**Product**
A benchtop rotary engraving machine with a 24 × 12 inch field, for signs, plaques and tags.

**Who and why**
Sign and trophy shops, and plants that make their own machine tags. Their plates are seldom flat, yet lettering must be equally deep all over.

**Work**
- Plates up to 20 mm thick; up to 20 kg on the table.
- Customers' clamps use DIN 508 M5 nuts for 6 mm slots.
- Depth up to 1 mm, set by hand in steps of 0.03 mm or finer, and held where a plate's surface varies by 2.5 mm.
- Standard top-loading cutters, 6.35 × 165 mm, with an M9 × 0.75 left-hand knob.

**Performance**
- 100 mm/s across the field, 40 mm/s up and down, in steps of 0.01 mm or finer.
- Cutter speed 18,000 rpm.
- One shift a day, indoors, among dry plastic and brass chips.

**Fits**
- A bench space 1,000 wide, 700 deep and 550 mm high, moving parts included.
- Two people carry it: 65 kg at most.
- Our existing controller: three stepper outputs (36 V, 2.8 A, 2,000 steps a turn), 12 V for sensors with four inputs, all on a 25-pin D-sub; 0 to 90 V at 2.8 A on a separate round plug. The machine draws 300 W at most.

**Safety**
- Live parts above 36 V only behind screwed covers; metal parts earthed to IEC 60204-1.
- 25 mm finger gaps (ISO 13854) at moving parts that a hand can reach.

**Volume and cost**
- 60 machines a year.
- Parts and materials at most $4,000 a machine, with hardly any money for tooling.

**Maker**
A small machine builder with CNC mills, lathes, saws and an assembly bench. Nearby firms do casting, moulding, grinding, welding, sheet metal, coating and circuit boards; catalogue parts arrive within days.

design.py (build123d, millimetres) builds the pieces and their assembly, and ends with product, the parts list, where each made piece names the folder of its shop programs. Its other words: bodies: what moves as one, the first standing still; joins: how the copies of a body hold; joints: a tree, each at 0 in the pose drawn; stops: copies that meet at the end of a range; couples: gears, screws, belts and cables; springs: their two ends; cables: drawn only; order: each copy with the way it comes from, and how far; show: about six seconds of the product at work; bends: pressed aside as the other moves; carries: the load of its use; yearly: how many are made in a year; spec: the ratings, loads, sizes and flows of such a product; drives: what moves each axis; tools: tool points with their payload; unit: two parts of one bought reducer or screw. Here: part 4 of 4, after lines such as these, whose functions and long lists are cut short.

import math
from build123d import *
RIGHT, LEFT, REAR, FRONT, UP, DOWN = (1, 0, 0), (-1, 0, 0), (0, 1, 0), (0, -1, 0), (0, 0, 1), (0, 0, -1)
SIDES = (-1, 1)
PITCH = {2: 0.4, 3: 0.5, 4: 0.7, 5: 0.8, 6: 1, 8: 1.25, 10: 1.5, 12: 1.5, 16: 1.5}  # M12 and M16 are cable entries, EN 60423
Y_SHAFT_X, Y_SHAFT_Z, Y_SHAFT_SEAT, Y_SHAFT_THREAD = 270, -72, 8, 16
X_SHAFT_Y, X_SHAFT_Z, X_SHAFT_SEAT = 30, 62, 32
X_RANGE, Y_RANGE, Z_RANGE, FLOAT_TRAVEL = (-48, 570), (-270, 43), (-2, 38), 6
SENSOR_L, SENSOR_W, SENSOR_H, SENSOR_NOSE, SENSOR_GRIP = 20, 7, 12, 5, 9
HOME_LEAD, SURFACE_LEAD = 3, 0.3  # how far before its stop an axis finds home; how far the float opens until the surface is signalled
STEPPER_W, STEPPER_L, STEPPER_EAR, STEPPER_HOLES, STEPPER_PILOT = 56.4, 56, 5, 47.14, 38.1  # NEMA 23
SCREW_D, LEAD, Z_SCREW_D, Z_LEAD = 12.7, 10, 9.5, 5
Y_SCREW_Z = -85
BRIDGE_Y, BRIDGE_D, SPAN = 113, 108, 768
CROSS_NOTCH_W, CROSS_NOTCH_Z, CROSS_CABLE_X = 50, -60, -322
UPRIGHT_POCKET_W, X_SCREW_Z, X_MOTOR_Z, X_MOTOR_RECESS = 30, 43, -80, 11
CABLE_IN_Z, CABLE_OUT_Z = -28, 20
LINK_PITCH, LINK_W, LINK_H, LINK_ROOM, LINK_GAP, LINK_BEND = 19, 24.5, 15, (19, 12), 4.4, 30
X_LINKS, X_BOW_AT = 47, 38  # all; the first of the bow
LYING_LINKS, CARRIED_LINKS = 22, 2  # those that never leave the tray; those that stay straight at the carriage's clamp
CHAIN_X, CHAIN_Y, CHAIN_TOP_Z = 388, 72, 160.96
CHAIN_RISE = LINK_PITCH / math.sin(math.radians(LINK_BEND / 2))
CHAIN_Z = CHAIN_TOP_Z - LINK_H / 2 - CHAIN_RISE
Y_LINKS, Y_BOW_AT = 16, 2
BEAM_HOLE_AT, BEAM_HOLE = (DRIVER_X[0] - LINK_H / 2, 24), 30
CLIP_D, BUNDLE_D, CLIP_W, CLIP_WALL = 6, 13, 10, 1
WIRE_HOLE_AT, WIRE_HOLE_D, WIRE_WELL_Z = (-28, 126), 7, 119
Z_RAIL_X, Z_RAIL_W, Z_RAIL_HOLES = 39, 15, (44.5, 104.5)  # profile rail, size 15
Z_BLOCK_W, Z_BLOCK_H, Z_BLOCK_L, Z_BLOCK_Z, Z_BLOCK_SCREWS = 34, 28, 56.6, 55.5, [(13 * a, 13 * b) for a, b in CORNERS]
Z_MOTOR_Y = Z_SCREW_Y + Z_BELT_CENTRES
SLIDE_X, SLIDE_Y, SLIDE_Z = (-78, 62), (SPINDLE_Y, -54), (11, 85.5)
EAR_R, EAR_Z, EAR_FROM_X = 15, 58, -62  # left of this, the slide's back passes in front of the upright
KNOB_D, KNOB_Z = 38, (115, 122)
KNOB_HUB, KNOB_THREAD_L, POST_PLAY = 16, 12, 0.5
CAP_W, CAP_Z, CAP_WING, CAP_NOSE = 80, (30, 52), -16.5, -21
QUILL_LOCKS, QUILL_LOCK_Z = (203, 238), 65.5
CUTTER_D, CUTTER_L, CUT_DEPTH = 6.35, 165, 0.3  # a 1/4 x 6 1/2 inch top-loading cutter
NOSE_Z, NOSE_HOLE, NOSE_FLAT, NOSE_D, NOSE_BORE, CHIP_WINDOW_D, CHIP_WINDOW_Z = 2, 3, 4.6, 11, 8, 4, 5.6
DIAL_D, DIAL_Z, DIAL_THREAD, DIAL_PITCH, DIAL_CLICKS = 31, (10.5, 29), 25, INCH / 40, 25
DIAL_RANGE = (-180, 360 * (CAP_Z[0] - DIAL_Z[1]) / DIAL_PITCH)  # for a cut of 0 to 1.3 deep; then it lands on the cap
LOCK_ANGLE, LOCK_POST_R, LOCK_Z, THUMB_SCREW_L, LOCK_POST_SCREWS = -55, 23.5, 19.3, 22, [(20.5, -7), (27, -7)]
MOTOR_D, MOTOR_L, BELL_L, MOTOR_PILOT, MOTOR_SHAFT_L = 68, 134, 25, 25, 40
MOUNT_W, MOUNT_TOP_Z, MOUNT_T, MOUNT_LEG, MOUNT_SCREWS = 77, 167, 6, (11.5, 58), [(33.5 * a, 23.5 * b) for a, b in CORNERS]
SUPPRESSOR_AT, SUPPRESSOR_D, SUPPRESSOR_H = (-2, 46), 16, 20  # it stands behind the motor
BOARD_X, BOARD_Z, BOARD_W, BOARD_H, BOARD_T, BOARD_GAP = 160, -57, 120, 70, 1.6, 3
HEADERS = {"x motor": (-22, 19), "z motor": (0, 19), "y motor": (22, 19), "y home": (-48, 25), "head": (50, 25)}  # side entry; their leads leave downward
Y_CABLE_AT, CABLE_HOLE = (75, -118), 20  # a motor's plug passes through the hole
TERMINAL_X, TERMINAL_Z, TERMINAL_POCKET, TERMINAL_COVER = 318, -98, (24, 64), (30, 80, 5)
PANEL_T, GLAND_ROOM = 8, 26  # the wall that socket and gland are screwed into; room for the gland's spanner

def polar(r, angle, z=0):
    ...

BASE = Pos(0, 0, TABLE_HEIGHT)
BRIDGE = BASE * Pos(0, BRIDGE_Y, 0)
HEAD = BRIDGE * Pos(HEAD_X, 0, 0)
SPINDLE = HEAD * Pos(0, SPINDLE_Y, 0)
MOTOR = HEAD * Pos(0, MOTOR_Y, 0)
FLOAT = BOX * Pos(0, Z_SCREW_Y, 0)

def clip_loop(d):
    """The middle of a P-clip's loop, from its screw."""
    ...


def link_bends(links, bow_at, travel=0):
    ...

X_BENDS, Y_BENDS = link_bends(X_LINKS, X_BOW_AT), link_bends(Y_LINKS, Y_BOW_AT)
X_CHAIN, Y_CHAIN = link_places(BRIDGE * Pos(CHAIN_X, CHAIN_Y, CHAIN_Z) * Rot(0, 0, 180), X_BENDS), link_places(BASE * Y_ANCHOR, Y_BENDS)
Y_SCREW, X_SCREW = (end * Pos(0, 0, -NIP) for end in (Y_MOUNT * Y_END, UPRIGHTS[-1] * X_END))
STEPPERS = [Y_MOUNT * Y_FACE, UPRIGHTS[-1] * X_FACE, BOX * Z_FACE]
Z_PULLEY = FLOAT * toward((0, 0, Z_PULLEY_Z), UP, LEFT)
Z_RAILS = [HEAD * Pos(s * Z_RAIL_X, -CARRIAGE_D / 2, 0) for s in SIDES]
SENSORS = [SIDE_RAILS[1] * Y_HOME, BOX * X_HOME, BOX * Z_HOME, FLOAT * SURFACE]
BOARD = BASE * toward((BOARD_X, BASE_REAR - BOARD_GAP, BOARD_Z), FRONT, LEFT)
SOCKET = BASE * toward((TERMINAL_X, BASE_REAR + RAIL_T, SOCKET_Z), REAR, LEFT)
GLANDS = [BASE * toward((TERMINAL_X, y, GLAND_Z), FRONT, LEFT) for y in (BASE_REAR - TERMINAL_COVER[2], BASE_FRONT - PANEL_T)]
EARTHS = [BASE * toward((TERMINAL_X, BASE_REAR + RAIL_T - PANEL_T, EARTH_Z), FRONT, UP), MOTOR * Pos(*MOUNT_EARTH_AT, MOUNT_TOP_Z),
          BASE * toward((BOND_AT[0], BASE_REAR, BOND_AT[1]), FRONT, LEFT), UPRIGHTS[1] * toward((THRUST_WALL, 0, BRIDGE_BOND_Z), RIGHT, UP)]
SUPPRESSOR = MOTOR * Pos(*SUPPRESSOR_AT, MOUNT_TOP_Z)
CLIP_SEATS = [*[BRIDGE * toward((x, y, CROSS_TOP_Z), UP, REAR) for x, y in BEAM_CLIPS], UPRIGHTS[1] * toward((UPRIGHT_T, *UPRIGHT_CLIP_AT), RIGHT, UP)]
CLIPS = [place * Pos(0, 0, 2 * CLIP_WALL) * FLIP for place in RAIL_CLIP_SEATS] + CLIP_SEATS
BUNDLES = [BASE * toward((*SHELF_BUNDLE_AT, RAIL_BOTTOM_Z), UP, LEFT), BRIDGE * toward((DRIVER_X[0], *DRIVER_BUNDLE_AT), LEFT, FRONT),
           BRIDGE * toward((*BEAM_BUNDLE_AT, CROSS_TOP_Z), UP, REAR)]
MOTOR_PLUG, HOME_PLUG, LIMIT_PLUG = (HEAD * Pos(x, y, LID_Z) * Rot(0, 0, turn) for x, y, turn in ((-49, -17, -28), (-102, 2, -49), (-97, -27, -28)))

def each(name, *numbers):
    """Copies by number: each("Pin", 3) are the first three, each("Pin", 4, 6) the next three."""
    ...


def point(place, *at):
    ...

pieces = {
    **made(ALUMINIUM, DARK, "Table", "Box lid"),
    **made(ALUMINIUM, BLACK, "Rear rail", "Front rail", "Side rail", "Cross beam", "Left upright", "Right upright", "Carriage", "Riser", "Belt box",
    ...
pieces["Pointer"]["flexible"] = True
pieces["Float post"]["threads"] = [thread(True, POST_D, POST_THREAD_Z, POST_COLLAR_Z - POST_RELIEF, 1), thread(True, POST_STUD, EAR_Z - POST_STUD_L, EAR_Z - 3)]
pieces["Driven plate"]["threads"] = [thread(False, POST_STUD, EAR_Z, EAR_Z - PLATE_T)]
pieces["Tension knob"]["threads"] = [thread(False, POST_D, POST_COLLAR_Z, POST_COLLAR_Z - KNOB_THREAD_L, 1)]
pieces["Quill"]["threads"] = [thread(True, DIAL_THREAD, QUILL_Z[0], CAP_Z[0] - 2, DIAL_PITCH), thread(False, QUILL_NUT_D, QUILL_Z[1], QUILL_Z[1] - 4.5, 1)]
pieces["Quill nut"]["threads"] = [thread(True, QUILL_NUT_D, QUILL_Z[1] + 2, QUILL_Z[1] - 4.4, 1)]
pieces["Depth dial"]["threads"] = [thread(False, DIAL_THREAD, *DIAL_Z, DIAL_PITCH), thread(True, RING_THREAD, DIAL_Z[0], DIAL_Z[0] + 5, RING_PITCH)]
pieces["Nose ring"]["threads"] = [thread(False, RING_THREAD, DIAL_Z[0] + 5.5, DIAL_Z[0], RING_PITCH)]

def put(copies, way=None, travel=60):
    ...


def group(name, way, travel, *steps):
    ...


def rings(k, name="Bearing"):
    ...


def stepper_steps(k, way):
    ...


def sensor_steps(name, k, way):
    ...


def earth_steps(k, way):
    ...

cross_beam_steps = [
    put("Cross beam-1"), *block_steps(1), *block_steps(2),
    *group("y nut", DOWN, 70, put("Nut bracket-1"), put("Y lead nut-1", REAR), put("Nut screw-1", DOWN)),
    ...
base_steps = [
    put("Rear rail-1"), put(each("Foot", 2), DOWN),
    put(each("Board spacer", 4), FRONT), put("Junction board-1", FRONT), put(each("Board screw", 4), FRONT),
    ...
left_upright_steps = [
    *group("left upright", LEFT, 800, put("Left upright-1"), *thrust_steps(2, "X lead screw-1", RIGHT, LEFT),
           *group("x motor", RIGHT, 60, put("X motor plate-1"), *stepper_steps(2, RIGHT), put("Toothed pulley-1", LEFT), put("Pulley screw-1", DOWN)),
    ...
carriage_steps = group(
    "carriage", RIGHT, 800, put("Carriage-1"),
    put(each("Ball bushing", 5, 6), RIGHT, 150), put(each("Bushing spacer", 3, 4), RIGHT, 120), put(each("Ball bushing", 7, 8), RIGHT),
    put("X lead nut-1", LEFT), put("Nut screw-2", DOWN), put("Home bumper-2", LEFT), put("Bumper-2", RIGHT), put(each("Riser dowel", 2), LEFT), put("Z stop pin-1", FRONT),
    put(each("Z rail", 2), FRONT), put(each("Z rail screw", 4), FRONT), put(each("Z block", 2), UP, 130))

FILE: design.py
bridge_steps = [
    *group("right upright", RIGHT, 60, put("Right upright-1"), put(rings(2), LEFT), *earth_steps(4, RIGHT), put("Cable clip-6", RIGHT), put("Clip screw-6", RIGHT)),
    put(each("Upright screw", 5, 8), RIGHT), put(["Home target screw-1", *each("Shaft set screw", 7)], UP),
    put("Bridge beam-1", RIGHT, 850), put(each("Beam screw", 4), UP), put("Bridge cover-1", RIGHT, 850),
    put("End cover-1", LEFT), put("End cover-2", RIGHT), put(each("Toothed washer", 9, 12), UP), put(each("Cover screw", 4), UP),
    put(each("Toothed washer", 2), LEFT), put(each("Skirt screw", 2), LEFT), put(each("Toothed washer", 3, 4), RIGHT), put(each("Skirt screw", 3, 4), RIGHT),
    *group("tray", REAR, 60, put("Chain tray-1"), put("Edge strip-1", RIGHT), put("Chain anchor-1", UP), put(each("Anchor screw", 2), UP), put(each("Anchor nut", 2), DOWN)),
    *[{"put": copies, "path": [[0, 12, 0], [0, 0, 60]]} for copies in (each("Toothed washer", 5, 8), each("Tray screw", 4))],
]
slide_steps = [
    *group("slide", FRONT, 60, put("Z slide-1"), *group("driven plate", LEFT, 60, put("Driven plate-1"), *sensor_steps("Surface sensor-1", 4, LEFT)),
           put("Guide pin-1", UP), put("Float spring-1", UP),
           *group("float post", UP, 90, put("Float post-1"), put("Z lead nut-1", UP), put("Z nut screw-1", RIGHT), put("Tension knob-1", DOWN, 90))),
    put(each("Slide screw", 8), FRONT),
]
z_drive_steps = [
    {"group": "riser", "steps": [put("Riser-1"), put("Box dowel-1", UP), *sensor_steps("Home sensor-2", 2, LEFT), *sensor_steps("Home sensor-3", 3, LEFT)]},
    {"put": ["@riser"], "path": [[-12, 0, 0], [0, 0, 80]]},
    put(each("Riser screw", 2), LEFT),
    *group("belt box", UP, 120, put("Belt box-1"), *stepper_steps(3, DOWN), put(rings(3), UP), put("Z lead screw-1", DOWN), put("Spacer ring-3", UP),
           put(["Toothed pulley-3", "Z screw pulley-1"], UP), put(each("Pulley screw", 3, 4), LEFT), put("Spacer ring-4", UP), {"put": ["Z belt-1"], "in_place": "wound"}),
    put(each("Box screw", 2), UP),
    *group("lid", UP, 60, put("Box lid-1"), put("Bearing cup-1", DOWN), put(rings(4), DOWN)),
    put(each("Lid screw", 4), UP), put("Z end washer-1", UP), put("Z end screw-1", UP),
    put("Tie base-1", FRONT), put("Wire clip-1", LEFT), put(["Motor plug-1", "X home plug-1", "Z home plug-1"], UP),
]
spindle_steps = [
    *group("spindle", FRONT, 60, put("Quill-1"), put(rings(1, "Spindle bearing"), UP), put("Spindle shaft-1", DOWN, 100), put("Spindle spacer-1", UP, 100),
           put("Quill spacer-1", UP, 100), put(rings(2, "Spindle bearing"), UP), put("Wave washer-1", UP), put("Quill nut-1", UP),
           *[put(f"Quill screw-{k}", polar(1, angle)) for k, angle in enumerate(QUILL_LOCKS, 1)],
           put("Spindle pulley-1", UP), put("Spindle pulley screw-1", RIGHT), put("Depth dial-1", DOWN), put("Nose cone-1", DOWN), put("Nose ring-1", DOWN)),
    *group("cap", FRONT, 60, put("Spindle cap-1"), put("Pointer-1", DOWN), put("Pointer screw-1", DOWN), put("Lock post-1", DOWN), put(each("Lock post screw", 2), DOWN)),
    put(each("Cap screw", 4), FRONT), put(["Thumb screw-1", "Thumb cap-1"], polar(1, LOCK_ANGLE)),
    *group("cutter", UP, 120, put("Cutter-1"), put("Cutter knob-1", UP, 70), put("Cutter screw-1", RIGHT)),
]
motor_steps = [
    *group("spindle motor", UP, 150, put("Motor mount-1"), put("Grommet-1", UP), put("Suppressor-1", UP), *earth_steps(2, UP),
           put(["Spindle motor-1", "End bell-1", *each("Brush cap", 2), "Armature-1"], UP),
           put(each("Motor screw", 4), DOWN), put("Motor pulley-1", DOWN), put("Motor pulley screw-1", FRONT),
           put(f"Chain link-{X_LINKS - 1}", DOWN), put("Chain clamp-1", DOWN), put(each("Clamp screw", 2), DOWN)),
    {"put": ["Round belt-1"], "in_place": "wound"}, put(each("Mount screw", 4), UP, 200),
]
chain_steps = [{"put": [name], "in_place": "opened"} for name in each("Chain link", X_LINKS - 2)]
splice_box_steps = [put("Splice box-1", UP), put(each("Splice box screw", 2), UP)]  # once the motor's leads are joined

# Bodies and joints

FLOAT_LOCKED = -360 * (KNOB_Z[0] - KNOB_HUB - SLIDE_Z[1])
# Every link of the chain has a hinge; those that never bend count as part of the bridge or the carriage
X_ROLLING, Y_ROLLING = range(LYING_LINKS, X_LINKS - CARRIED_LINKS), range(1, Y_LINKS - 1)
SLIDE_RIDERS = [*each("Z block", 2), "Round belt-1"]
small_bodies = {
    "y screw": ["Y lead screw-1", "Stepper rotor-1", "Coupling-1", *each("Coupling screw", 2), *each("Thrust bearing inner ring", 2), "Bearing inner ring-1",
                "Spacer ring-1", "Lock nut-1"],
    "x screw": ["X lead screw-1", "Toothed pulley-2", "Pulley screw-2", *each("Thrust bearing inner ring", 3, 4), "Bearing inner ring-2", "Spacer ring-2", "Lock nut-2"],
    "x rotor": ["Stepper rotor-2", "Toothed pulley-1", "Pulley screw-1"],
    "z screw": ["Z lead screw-1", "Z screw pulley-1", "Pulley screw-4", *each("Bearing inner ring", 3, 4), *each("Spacer ring", 3, 4), "Z end washer-1", "Z end screw-1"],
    "z rotor": ["Stepper rotor-3", "Toothed pulley-3", "Pulley screw-3"],
    "armature": ["Armature-1", "Motor pulley-1", "Motor pulley screw-1"],
    "float": ["Float post-1", "Driven plate-1", "Z lead nut-1", "Z nut screw-1", "Surface sensor-1", *each("Sensor screw", 7, 8)],
    "tension": ["Tension knob-1"],
    "spindle": ["Spindle shaft-1", "Spindle spacer-1", "Spindle pulley-1", "Spindle pulley screw-1", "Cutter-1", "Cutter knob-1", "Cutter screw-1",
                *each("Spindle bearing inner ring", 2)],
    "dial": ["Depth dial-1", "Nose cone-1", "Nose ring-1"],
    "dial lock": ["Thumb screw-1", "Thumb cap-1"],
    **{f"link {k}": [f"Chain link-{k}"] for k in X_ROLLING},
    **{f"y link {k}": [f"Chain link-{X_LINKS - 1 + k}"] for k in Y_ROLLING},
}


def members(steps):
    """The copies that steps put, less those that move by themselves or ride with the slide."""
    taken = {copy for copies in small_bodies.values() for copy in copies} | set(SLIDE_RIDERS)
    copies = [copy for step in steps for copy in step.get("put") or members(step["steps"])]
    return [copy for copy in copies if copy[0] != "@" and copy not in taken]


def joint(name, kind, parent, at, axis, moves=None, **more):
    return {"name": name, "type": kind, "on": parent, "moves": moves or name, "at": at, "axis": axis, **more}


def x_link_body(k):
    return f"link {k}" if k in X_ROLLING else "bridge" if k < LYING_LINKS else "carriage"


def y_link_body(k):
    return f"y link {k}" if k in Y_ROLLING else "bridge" if k else "base"


def link_joints(body, places, bends, rolling, axis):
    return [joint(body(k), "hinge", body(k - 1), point(places[k]), axis, range=(-round(bends[k]), LINK_BEND + 2 - round(bends[k])), limp=True) for k in rolling]


# Cables


def run(body, place, *points):
    return [[body, point(place, *p)] for p in points]


def cable(d, colour, *runs):
    return {"d": d, "finish": colour + " plastic", "through": [p for part in runs for p in part]}


def header(name):
    """A lead that leaves its plug on the junction board, downward."""
    x, y = HEADERS[name]
    return run("base", BOARD, (x, y, BOARD_T + 3.5), (x, BOARD_H / 2 + 4, BOARD_T + 4.5))


def through_x_chain(lane):
    return [[x_link_body(k), point(X_CHAIN[k], LINK_PITCH / 2, -lane, 0.5)] for k in (0, 1, 2, *range(LYING_LINKS - 2, X_LINKS))]


def through_clip(body, place, d, way=1, across=0, up=0, span=(-7, 7)):
    x, _, z = clip_loop(d)
    return run(body, place, *[(x + across, way * y, z + up) for y in span])


def through_y_chain(name):
    """Along the shelf, round the chain, and up towards the cross beam's web; a bundle clip holds it at each end of the chain."""
    lane, seat_in_clip = Y_LANES[name]
    return (through_clip("base", BUNDLES[0], BUNDLE_D, 1, *seat_in_clip)
            + [[y_link_body(k), point(Y_CHAIN[k], LINK_PITCH / 2, *lane)] for k in range(Y_LINKS)]
            + run("bridge", Y_CHAIN[-1], (LINK_PITCH + 11 - seat_in_clip[0] / 2, 0.7 * lane[0] - 6, lane[1]))
            + through_clip("bridge", BUNDLES[1], BUNDLE_D, 1, *seat_in_clip, (0, 7)))


def along_beam(name, offset):
    """From the Y chain over the cross beam and in through the right upright's window."""
    across, up = Y_LANES[name][1]
    x, y = BEAM_HOLE_AT[0] - 3 - up, BEAM_HOLE_AT[1] - across
    return (through_y_chain(name) + run("bridge", BRIDGE, (x, y, -58), (x + 4, y, -37), (x + 20, y + 1, -27 + up), (280, 33 - across, -29 + up))
            + through_clip("bridge", BUNDLES[2], BUNDLE_D, -1, -across, up)
            + run("bridge", BRIDGE, (348 - offset, 36 - offset, -30 + up), (362 - offset, 24 - offset / 2, -30 + up), (371 - offset, 8 - offset, -29 + up), (388, -offset, CABLE_IN_Z + 2 + up)))


def up_to_chain(offset, lane):
    return run("bridge", BRIDGE, (405, -offset, -16), (410, -offset, -2), (410, 8, CABLE_OUT_Z - 4 + offset), (410, 28, CABLE_OUT_Z + offset),
               (413, 52, CABLE_OUT_Z + 2 + offset), (424, 62, 34 + offset), (429 - offset, 60, 54), (430 - offset, 61, 66),
               (425.5 - offset, 63 - offset / 4, 76.5), (412, CHAIN_Y + lane - 1, CHAIN_Z + 0.5), (400, CHAIN_Y + lane, CHAIN_Z + 0.5)) + through_x_chain(lane)


def into_well(k):
    """A home sensor's lead, down the carriage's well and out through the riser."""
    y, z = WIRE_HOLE_AT[0] + 1.2 * k, WIRE_HOLE_AT[1]
    return run("carriage", HEAD, (-44 + 2 * k, -30, 141), (-51, y, z + 3), (-60, y, z), (-80, y, z), (-95, y, z))


GREY_CABLE, BLACK_CABLE, EARTH_WIRE, SPLICE = "#9b9aa0", "#1c1c1c", "#3c9a46", "#2f47a8"
UPPER_RUN_Z = CHAIN_Z + CHAIN_RISE
# Each cable's place in the Y chain and in a bundle clip; 6 + 4.5 + 5.5 of the X chain's 19 are filled
Y_LANES = {"x motor": ((-5.8, 0), (3.1, -0.8)), "z motor": ((0.8, 0), (-3.1, -0.8)), "head": ((6.8, 2.5), (0, 3.9)), "earth": ((6.8, -2.5), (0, -4.6))}

# Supply, all from the separate 110 V 10 A controller, which has the fuses and a stop button that drops the 36 V and 90 V rails
#   36 V, 2.8 A a phase, three microstepping drivers: D-sub pins 1-4 Y stepper, 5-8 Z stepper, 9-12 X stepper; each by its grey 4 x 0.5 mm2 cable.
#   12 V, 0.1 A on pins 14 and 15 for the sensors; inputs 16 Y home (own lead), 17 X home, 18 Z home, 19 surface (grey 5 x 0.14 mm2 cable).
#   0 to 90 V, 2.8 A from the spindle drive: round socket with covered terminals, black 3 x 0.75 mm2 cable with the motor's earth.
#   At the motor, the suppressor lies across both leads and from each to the mount.
#   Earth: socket to rear rail, rear rail to bridge by a 1.5 mm2 lead; the anodising is masked under each earth screw, the motor and the suppressor,
#   and at the joints of the frame and of the carriage with what is bolted to it; the bridge cover's coat is masked where it lies on the bridge beam.
#   Whatever runs in a chain is drag-chain cable, rated for bends of five diameters.
# The spindle cable's free bow at the right hangs between base and bridge; its points are given to one or the other
cables = [
    cable(6, GREY_CABLE, header("y motor"), run("base", BASE, (131, 229, -114), (112, 218, -122), (87, 217, -120), *[(Y_CABLE_AT[0], y, Y_CABLE_AT[1]) for y in (234, 250, 266)],
                                                (68, 282, -108), (48, 286, -90), (STEPPER_W / 2, 286, Y_SCREW_Z))),
    cable(3, BLACK_CABLE, header("y home"), run("base", BASE, (213, 231, -108), (235, 230, -112), (262, 228, -114), (274, 217, -118), (268, 207, -119)), run("base", SENSORS[0], (SENSOR_L, 0, 5))),
    cable(6, GREY_CABLE, header("x motor"), run("base", BASE, (181, 226, -113), (174, 206, -126), (158, 165, -130), (144, 110, -131)), through_y_chain("x motor"),
          run("bridge", BRIDGE, (BEAM_HOLE_AT[0] + 1, 21, -58), (BEAM_HOLE_AT[0] - 5, 21, -38), (196, 22, -28), (160, 24, -32)),
          *[through_clip("bridge", place, CLIP_D) for place in CLIP_SEATS[:3]],
          run("bridge", BRIDGE, (-270, 19, -30), (-305, 6, -26), (CROSS_CABLE_X + 2, 0, -40), (CROSS_CABLE_X, 0, -56), (-328, 0, -66), (-SPAN / 2 - X_MOTOR_RECESS + STEPPER_L, 0, -70))),
    cable(6, GREY_CABLE, header("z motor"), run("base", BASE, (160, 226, -113), (159, 206, -123), (155, 165, -124), (151, 110, -130)), along_beam("z motor", -4), up_to_chain(-4, -0.5),
          run("carriage", HEAD, (10, 70, UPPER_RUN_Z), (36, 67, UPPER_RUN_Z), (61, 75, 165), (72, 79, 185), (63, 80, 205), (38, 74, 210), (7, 68, 210), (-78, 59, 210))),
    cable(4.5, GREY_CABLE, header("head"), run("base", BASE, (111, 227, -106), (119, 208, -110), (138, 184, -114), (146, 150, -121), (146, 110, -126)), along_beam("head", 4), up_to_chain(4, -6.5),
          run("carriage", HEAD, (-8, 65.5, 153), (12, 61, 143), (36, 71, 146), (53, 80, 166), (59, 78, 188), (45, 75, 201), (8, 66, 203), (-78, 52, 204))),
    cable(3, EARTH_WIRE, run("base", EARTHS[2], (4, 0, 0.8), (10, 0, 5)), run("base", BASE, (158, 215, -132), (149, 165, -136), (146, 110, -136)), along_beam("earth", 0),
          run("bridge", BRIDGE, (402, 0, -32), (407, 0, -41)), run("bridge", EARTHS[3], (4, 0, 0.8))),
    cable(5.5, BLACK_CABLE, run("base", GLANDS[0], (0, 0, -9), (0, 0, 8), (0, 0, 24)), run("base", BASE, (315, 190, -119), (298, 150, -124)),
          *[through_clip("base", place, CLIP_D) for place in CLIPS[:2]], run("base", BASE, (298, -150, -124), (315, -190, -119)), run("base", GLANDS[1], (0, 0, -12), (0, 0, 8), (0, 0, 24)),
          run("base", BASE, (326, -268, -119), (346, -278, -121), (372, -271, -123), (392, -248, -124)),
          run("bridge", BRIDGE, (445, -276, -112), (465, -218, -80), (458, -139, 0), (434, -89, 62)), through_clip("bridge", CLIPS[5], CLIP_D, -1),
          run("bridge", BRIDGE, (416.5, -14, 90.5), (416, 12, 91), (416, 40, 91), (416, 62, 91), (410, 77, 86), (398, CHAIN_Y + 6, CHAIN_Z + 1)), through_x_chain(6),
          run("carriage", HEAD, (-8, 77, 151), (5, 72, 147), (14, 68, 154), (15, 67, 163), (15, 67, 175), (15, 67, 186))),
    # Under the terminal cover: the spindle cable's two cores and its earth, and the socket's earth
    *[cable(2, colour, run("base", SOCKET, polar(3.5, angle, -PANEL_T - 4)), run("base", BASE, (TERMINAL_X + side, 244, -90), (TERMINAL_X + side, 245, -108)), run("base", GLANDS[0], (0, 0, -9)))
      for colour, angle, side in (("#6b4226", 210, 7), (SPLICE, 330, -7))],
    cable(2, EARTH_WIRE, run("base", SOCKET, polar(3.5, 90, -PANEL_T - 4)), run("base", BASE, (TERMINAL_X, 243, -82), (TERMINAL_X, 245, -91)), run("base", EARTHS[0], (4, 0, 0.8))),
    cable(2, EARTH_WIRE, run("base", EARTHS[0], (-4, 0, 0.8), (-11, 0, 3)), run("base", GLANDS[0], (0, 0, -9))),
    # In the splice box: the spindle motor's leads, one with a splice, its earth and the suppressor's two leads
    cable(1.6, "#d8d8d2", run("carriage", HEAD, (15, 67, 186), (19, 65, 190), (22.5, 62, 188))),
    cable(5, SPLICE, run("carriage", HEAD, (22.5, 62, 188), (22.5, 62, 174))),
    cable(1.6, "#d8d8d2", run("carriage", HEAD, (22.5, 62, 174), (22.6, 55, 171)), run("carriage", MOTOR, *[polar(MOTOR_D / 2 + 1.5, angle, 171) for angle in (50, 35, 20, 5)]),
          run("carriage", HEAD, (MOTOR_D / 2, 19, 172))),
    cable(1.6, "#d8d8d2", run("carriage", HEAD, (15, 67, 186), (16, 60, 189), (19, 53, 182), (24, 45, 174))),
    cable(1.6, EARTH_WIRE, run("carriage", HEAD, (15, 67, 186), (4, 67, 191), (-8, 67, 191), (-15, 67, 183)), run("carriage", EARTHS[1], (4, 0, 0.8))),
    *[cable(1.6, "#d8d8d2", run("carriage", HEAD, (15, 67, 186)), run("carriage", SUPPRESSOR, (5, 3 * s, SUPPRESSOR_H + 4), (0, 4 * s, SUPPRESSOR_H))) for s in SIDES],
    # The Z stepper's four wires, through a sleeve and a plug
    *[cable(1.6, colour, run("carriage", HEAD, (-78, 59, 210), (-96, 63 - k, 216), (-115, 66 - 1.5 * k, 218), (-129, 57, 216)))
      for k, colour in enumerate(("#e2b422", "#d9772b", "#5b4a9c"))],
    cable(5, BLACK_CABLE, run("carriage", HEAD, (-129, 57, 216), (-109, 35, 212), (-89, 10, 208))),
    *[cable(1.6, colour, start, run("carriage", MOTOR_PLUG, *[(x, 2.5 * k - 3.75, 3) for x in xs]), end)
      for k, colour in enumerate(("#e2b422", "#5b4a9c", "#d9772b", "#c8323c"))
      for start, xs, end in ((run("carriage", HEAD, (-89, 10, 208), (-80 + k, -4 + k, 203)), (-20, -14), []),
                             ([], (14, 19), run("carriage", HEAD, (-29, -25 + k, 185), (-40, -16 + k, 150), (-52, Z_MOTOR_Y - STEPPER_W / 2 + 9, 125 + 2 * k))))],
    # The sensors' leads
    cable(2, "white", run("carriage", HEAD, (-78, 52, 204), (-102, 60, 212), (-119, 54, 210), (-121, 26, 205)), run("carriage", HOME_PLUG, (-14, 0, 3))),
    cable(2, "white", run("carriage", HOME_PLUG, (14, 0, 3)), run("carriage", HEAD, (-69, -36, 200), (-46, -58.5, 200), (-28, -65, 185), (-20, -48, 165)), into_well(1),
          run("carriage", SENSORS[1], (SENSOR_L + 6, -1, 4.5), (SENSOR_L, 0, 5))),
    cable(2, "#3c9a46", run("carriage", HEAD, (-78, 52, 204), (-111, 45, 203), (-133, 39, 200), (-140, 12, 197), (-128, -8, 200)), run("carriage", LIMIT_PLUG, (-19, 0, 3))),
    cable(2, "white", run("carriage", LIMIT_PLUG, (19, 0, 3)), run("carriage", HEAD, (-62, -41, 200), (-45, -56.5, 200), (-30, -57, 185), (-31, -45, 162)), into_well(-1),
          run("carriage", SENSORS[2], (SENSOR_L, 0, 5))),
    cable(6, BLACK_CABLE, run("carriage", HEAD, (-47, -56, 200.5), (-45, -58.5, 200.5))),  # the tie round both
    cable(4, BLACK_CABLE, run("carriage", HEAD, (-78, 52, 204), (-108, 42, 202), (-130, 32, 200), (-137, -6, 185), (-133, -34, 170), (-147, -50, 130)),
          run("float", HEAD, (-165, -84, 85), (-161, -102, 55), (-142, -101, 32), (-120, -86, 22), (-107, -74, 26)), run("float", SENSORS[3], (SENSOR_L, 0, 5))),
    # The sensors' 12 V, branched in two splices on the lid
    cable(1.6, "#d9772b", run("carriage", HEAD, (-78, 52, 204), (-84, 49, 201), (-99, 47, 201), (-108, 42, 202))),
    cable(1.6, "#c8323c", run("carriage", HEAD, (-78, 52, 204), (-66, 36, 200), (-58, 21, 199), (-53, 7, 199), (-56, 5, 200))),
    cable(5, SPLICE, run("carriage", HEAD, (-56, 5, 200), (-65, -3, 200))),
    cable(1.6, "#c8323c", run("carriage", HEAD, (-65, -3, 200), (-69, -9, 200))),
    cable(5, SPLICE, run("carriage", HEAD, (-69, -9, 200), (-70, -18, 200))),
    cable(1.6, "#c8323c", run("carriage", HEAD, (-70, -18, 200), (-73, -29, 199)), run("carriage", LIMIT_PLUG, (19, 2, 3))),
]


def job(*strokes):
    steps, here, clock = [], (0, 0, 0, 0), 0
    for *there, seconds in strokes:
        count = max(round(max(abs(b - a) for a, b in zip(here[:2], there)) / LINK_PITCH * 4), 1)
        for k in range(1, count + 1):
            x, y, z, opened = (a + (b - a) * k / count for a, b in zip(here, there))
            clock += seconds / count
            x_bends, y_bends = link_bends(X_LINKS, X_BOW_AT, x), link_bends(Y_LINKS, Y_BOW_AT, y)
            chains = {x_link_body(n): round(x_bends[n] - X_BENDS[n], 3) for n in X_ROLLING} | {y_link_body(n): round(y_bends[n] - Y_BENDS[n], 3) for n in Y_ROLLING}
            steps.append({"move": {"x": x, "y": y, "z": z, "float": opened, "spindle": -round(720 * clock), **chains}, "seconds": seconds / count, "steady": True})
        here = there
    return steps


CLEAR_Z, PRESSED = 24, -1.5  # the slide's height between cuts; how far the float opens while the nose rides on the work

product = {
    "name": "Quest 1224 engraver",
    "yearly": 60,
    "pieces": pieces,
    "bodies": {
        "base": ["Rear rail-1"],
        "bridge": members(cross_beam_steps + left_upright_steps + bridge_steps + chain_steps[:LYING_LINKS - 1]),
        "carriage": members(carriage_steps + z_drive_steps + motor_steps + chain_steps[1 - CARRIED_LINKS:] + splice_box_steps),
        "slide": members(slide_steps + spindle_steps) + SLIDE_RIDERS,
        **small_bodies,
    },
    "joins": [
        ["Mat-1", "Table-1", "rests"], ["Tie base-1", "Belt box-1", "glue"], ["Wire clip-1", "Belt box-1", "glue"],
        # The plugs lie on the lid and are kept there by their wires
        *[[plug, "Box lid-1", "rests"] for plug in ("Motor plug-1", "X home plug-1", "Z home plug-1")],
        *[[f"Ball bushing-{k + n}", f"Bushing block-{k}", "press"] for k in (1, 2) for n in (0, 2)],
        # The m6 dowels, the thumb cap and the spindle's js5 seats are drawn at their nominal size
        *[[copy, host, "press"] for host, copies in {
            "Carriage-1": [*each("Ball bushing", 5, 8), *each("Riser dowel", 2), "Z stop pin-1"],
            "Y motor mount-1": each("Y mount dowel", 2), "Nut bracket-1": each("Bracket dowel", 2),
            "Cross beam-1": [*each("Upright dowel", 4), *each("Bushing block", 2), "Cable bush-2", "Beam bush-1"],
            "Thumb screw-1": ["Thumb cap-1"], "Z slide-1": ["Guide pin-1"],
            "Riser-1": ["Box dowel-1"], "Box lid-1": ["Bearing cup-1"], "Bearing cup-1": ["Bearing outer ring-4"], "Belt box-1": ["Bearing outer ring-3"],
            "Front rail-1": ["Bearing outer ring-1"], "Right upright-1": ["Bearing outer ring-2"], "Rear rail-1": ["Cable bush-1"],
            "Spindle shaft-1": each("Spindle bearing inner ring", 2)}.items() for copy in copies],
        ["Quill-1", "Spindle cap-1", "clamp"], ["Grommet-1", "Motor mount-1", "snap"], ["Edge strip-1", "Chain tray-1", "clamp"],
    ],
    "joints": [
        joint("y", "slide", "base", point(BRIDGE, Y_SHAFT_X, 0, Y_SHAFT_Z), REAR, "bridge", range=Y_RANGE, after={"z": CLEAR_Z}),
        joint("x", "slide", "bridge", point(HEAD, 0, -X_SHAFT_Y, X_SHAFT_Z), RIGHT, "carriage", range=X_RANGE, after={"z": CLEAR_Z}),
        joint("z", "slide", "carriage", point(Z_RAILS[1], 0, -Z_RAIL_W / 2, Z_BLOCK_Z), UP, "slide", range=Z_RANGE),
        joint("spindle", "hinge", "slide", point(SPINDLE, 0, 0, CAP_Z[0]), UP),
        joint("armature", "hinge", "carriage", point(MOTOR, 0, 0, MOUNT_TOP_Z), UP),
        joint("y screw", "hinge", "base", point(Y_SCREW), REAR),
        joint("x screw", "hinge", "bridge", point(X_SCREW), RIGHT),
        joint("x rotor", "hinge", "bridge", point(STEPPERS[1]), RIGHT),
        joint("z screw", "hinge", "carriage", point(Z_PULLEY), UP),
        joint("z rotor", "hinge", "carriage", point(STEPPERS[2]), UP),
        joint("float", "slide", "slide", point(FLOAT, 0, 0, EAR_Z), UP, range=(-FLOAT_TRAVEL, 0)),
        joint("tension", "screw", "float", point(FLOAT, 0, 0, KNOB_Z[0]), UP, pitch=1, range=(FLOAT_LOCKED, 0), holds_by=["Float spring-1", "Tension knob-1"]),
        # The thumb screw can be screwed right out, and the dial right off downward; these two are their working ranges
        joint("dial lock", "screw", "slide", point(SPINDLE, *polar(LOCK_POST_R, LOCK_ANGLE, LOCK_Z)), polar(1, LOCK_ANGLE), pitch=PITCH[4], range=(0, 360)),
        joint("dial", "screw", "slide", point(SPINDLE, 0, 0, LOCK_Z), UP, pitch=DIAL_PITCH, range=DIAL_RANGE, after={"dial lock": 360}, holds_by=["Thumb screw-1", "Depth dial-1"]),
        *link_joints(x_link_body, X_CHAIN, X_BENDS, X_ROLLING, REAR), *link_joints(y_link_body, Y_CHAIN, Y_BENDS, Y_ROLLING, UP),
    ],
    "couples": [
        {"follows": "y screw", "drive": "y", "ratio": -360 / LEAD, "between": ["Y lead screw-1", "Y lead nut-1"], "unit": True},
        {"follows": "x screw", "drive": "x", "ratio": -360 / LEAD, "between": ["X lead screw-1", "X lead nut-1"], "unit": True},
        # The Z screw moves the float, which carries the slide until the nose lands
        {"follows": "z screw", "drive": "z", "ratio": -360 / Z_LEAD, "between": ["Z lead screw-1", "Z lead nut-1"], "unit": True},
        {"follows": "x rotor", "drive": "x screw", "between": ["Toothed pulley-1", "Toothed pulley-2"], "belt": "X belt-1"},
        {"follows": "z rotor", "drive": "z screw", "between": ["Toothed pulley-3", "Z screw pulley-1"], "belt": "Z belt-1"},
        {"follows": "armature", "drive": "spindle", "between": ["Motor pulley-1", "Spindle pulley-1"], "belt": "Round belt-1"},
    ],
    "stops": [
        {"joint": "y", "at": Y_RANGE[0], "between": ["Bumper-1", "Front rail-1"]}, {"joint": "y", "at": Y_RANGE[1], "between": ["Home bumper-1", "Y motor mount-1"]},
        {"joint": "x", "at": X_RANGE[0], "between": ["Home bumper-2", "Left upright-1"]}, {"joint": "x", "at": X_RANGE[1], "between": ["Bumper-2", "Right upright-1"]},
        {"joint": "z", "at": Z_RANGE[0], "between": ["Z slide-1", "Z stop pin-1"]}, {"joint": "z", "at": Z_RANGE[1], "between": ["Float post-1", "Belt box-1"]},
        *[{"joint": "float", "at": end, "between": ["Driven plate-1", "Z slide-1"]} for end in (0, -FLOAT_TRAVEL)],
        {"joint": "tension", "at": FLOAT_LOCKED, "between": ["Tension knob-1", "Z slide-1"]}, {"joint": "tension", "at": 0, "between": ["Tension knob-1", "Float post-1"]},
        {"joint": "dial", "at": DIAL_RANGE[1], "between": ["Depth dial-1", "Spindle cap-1"]},
    ],
    "springs": [{"copy": "Float spring-1", "from": ["slide", point(FLOAT, 0, 0, SLIDE_Z[1])], "to": ["tension", point(FLOAT, 0, 0, KNOB_Z[0])]}],
    "bends": [["Pointer-1", "Depth dial-1"]],
    # 0.65 N m running and 1.26 N m holding, through lead screws of about half efficiency; the spindle has half the motor's 0.21 N m, and its belt slips at about 0.12
    "drives": [
        {"joint": "y", "by": ["Stepper-1", "Stepper rotor-1"], "rated": 200, "peak": 370, "speed": 100},
        {"joint": "x", "by": ["Stepper-2", "Stepper rotor-2"], "rated": 200, "peak": 370, "speed": 100},
        {"joint": "z", "by": ["Stepper-3", "Stepper rotor-3"], "rated": 350, "peak": 650, "speed": 40},
        {"joint": "spindle", "by": ["Spindle motor-1", "Armature-1"], "rated": 0.1, "peak": 0.12, "speed": 108000},
    ],
    "tools": [{"on": "Cutter-1", "at": point(SPINDLE, 0, 0, NOSE_Z - CUT_DEPTH), "payload_kg": 0.5}],  # an estimate: the cutter, and whatever is hung on the nose
    "cables": cables,
    "order": base_steps + left_upright_steps + carriage_steps + bridge_steps + slide_steps + z_drive_steps + spindle_steps + motor_steps + chain_steps + splice_box_steps,
    "show": job((0, 0, CLEAR_Z, 0, 0.6), (X_RANGE[0] + HOME_LEAD, Y_RANGE[1] - HOME_LEAD, CLEAR_Z, 0, 0.5), (171, -90, CLEAR_Z, 0, 2.2), (171, -90, 0, 0, 0.6), (171, -90, 0, PRESSED, 0.1),
                *[(x, y, 0, PRESSED, 1) for x, y in ((266, -90), (266, -170), (171, -170), (171, -90))], (171, -90, 0, 0, 0.1), (171, -90, CLEAR_Z, 0, 0.6)),
    "carries": [{"on": ["Table-1"], "newtons": 200}],
    "spec": {"grams": 53000, "size": [852, 563, 453], "volts": 90, "watts": 300},
}
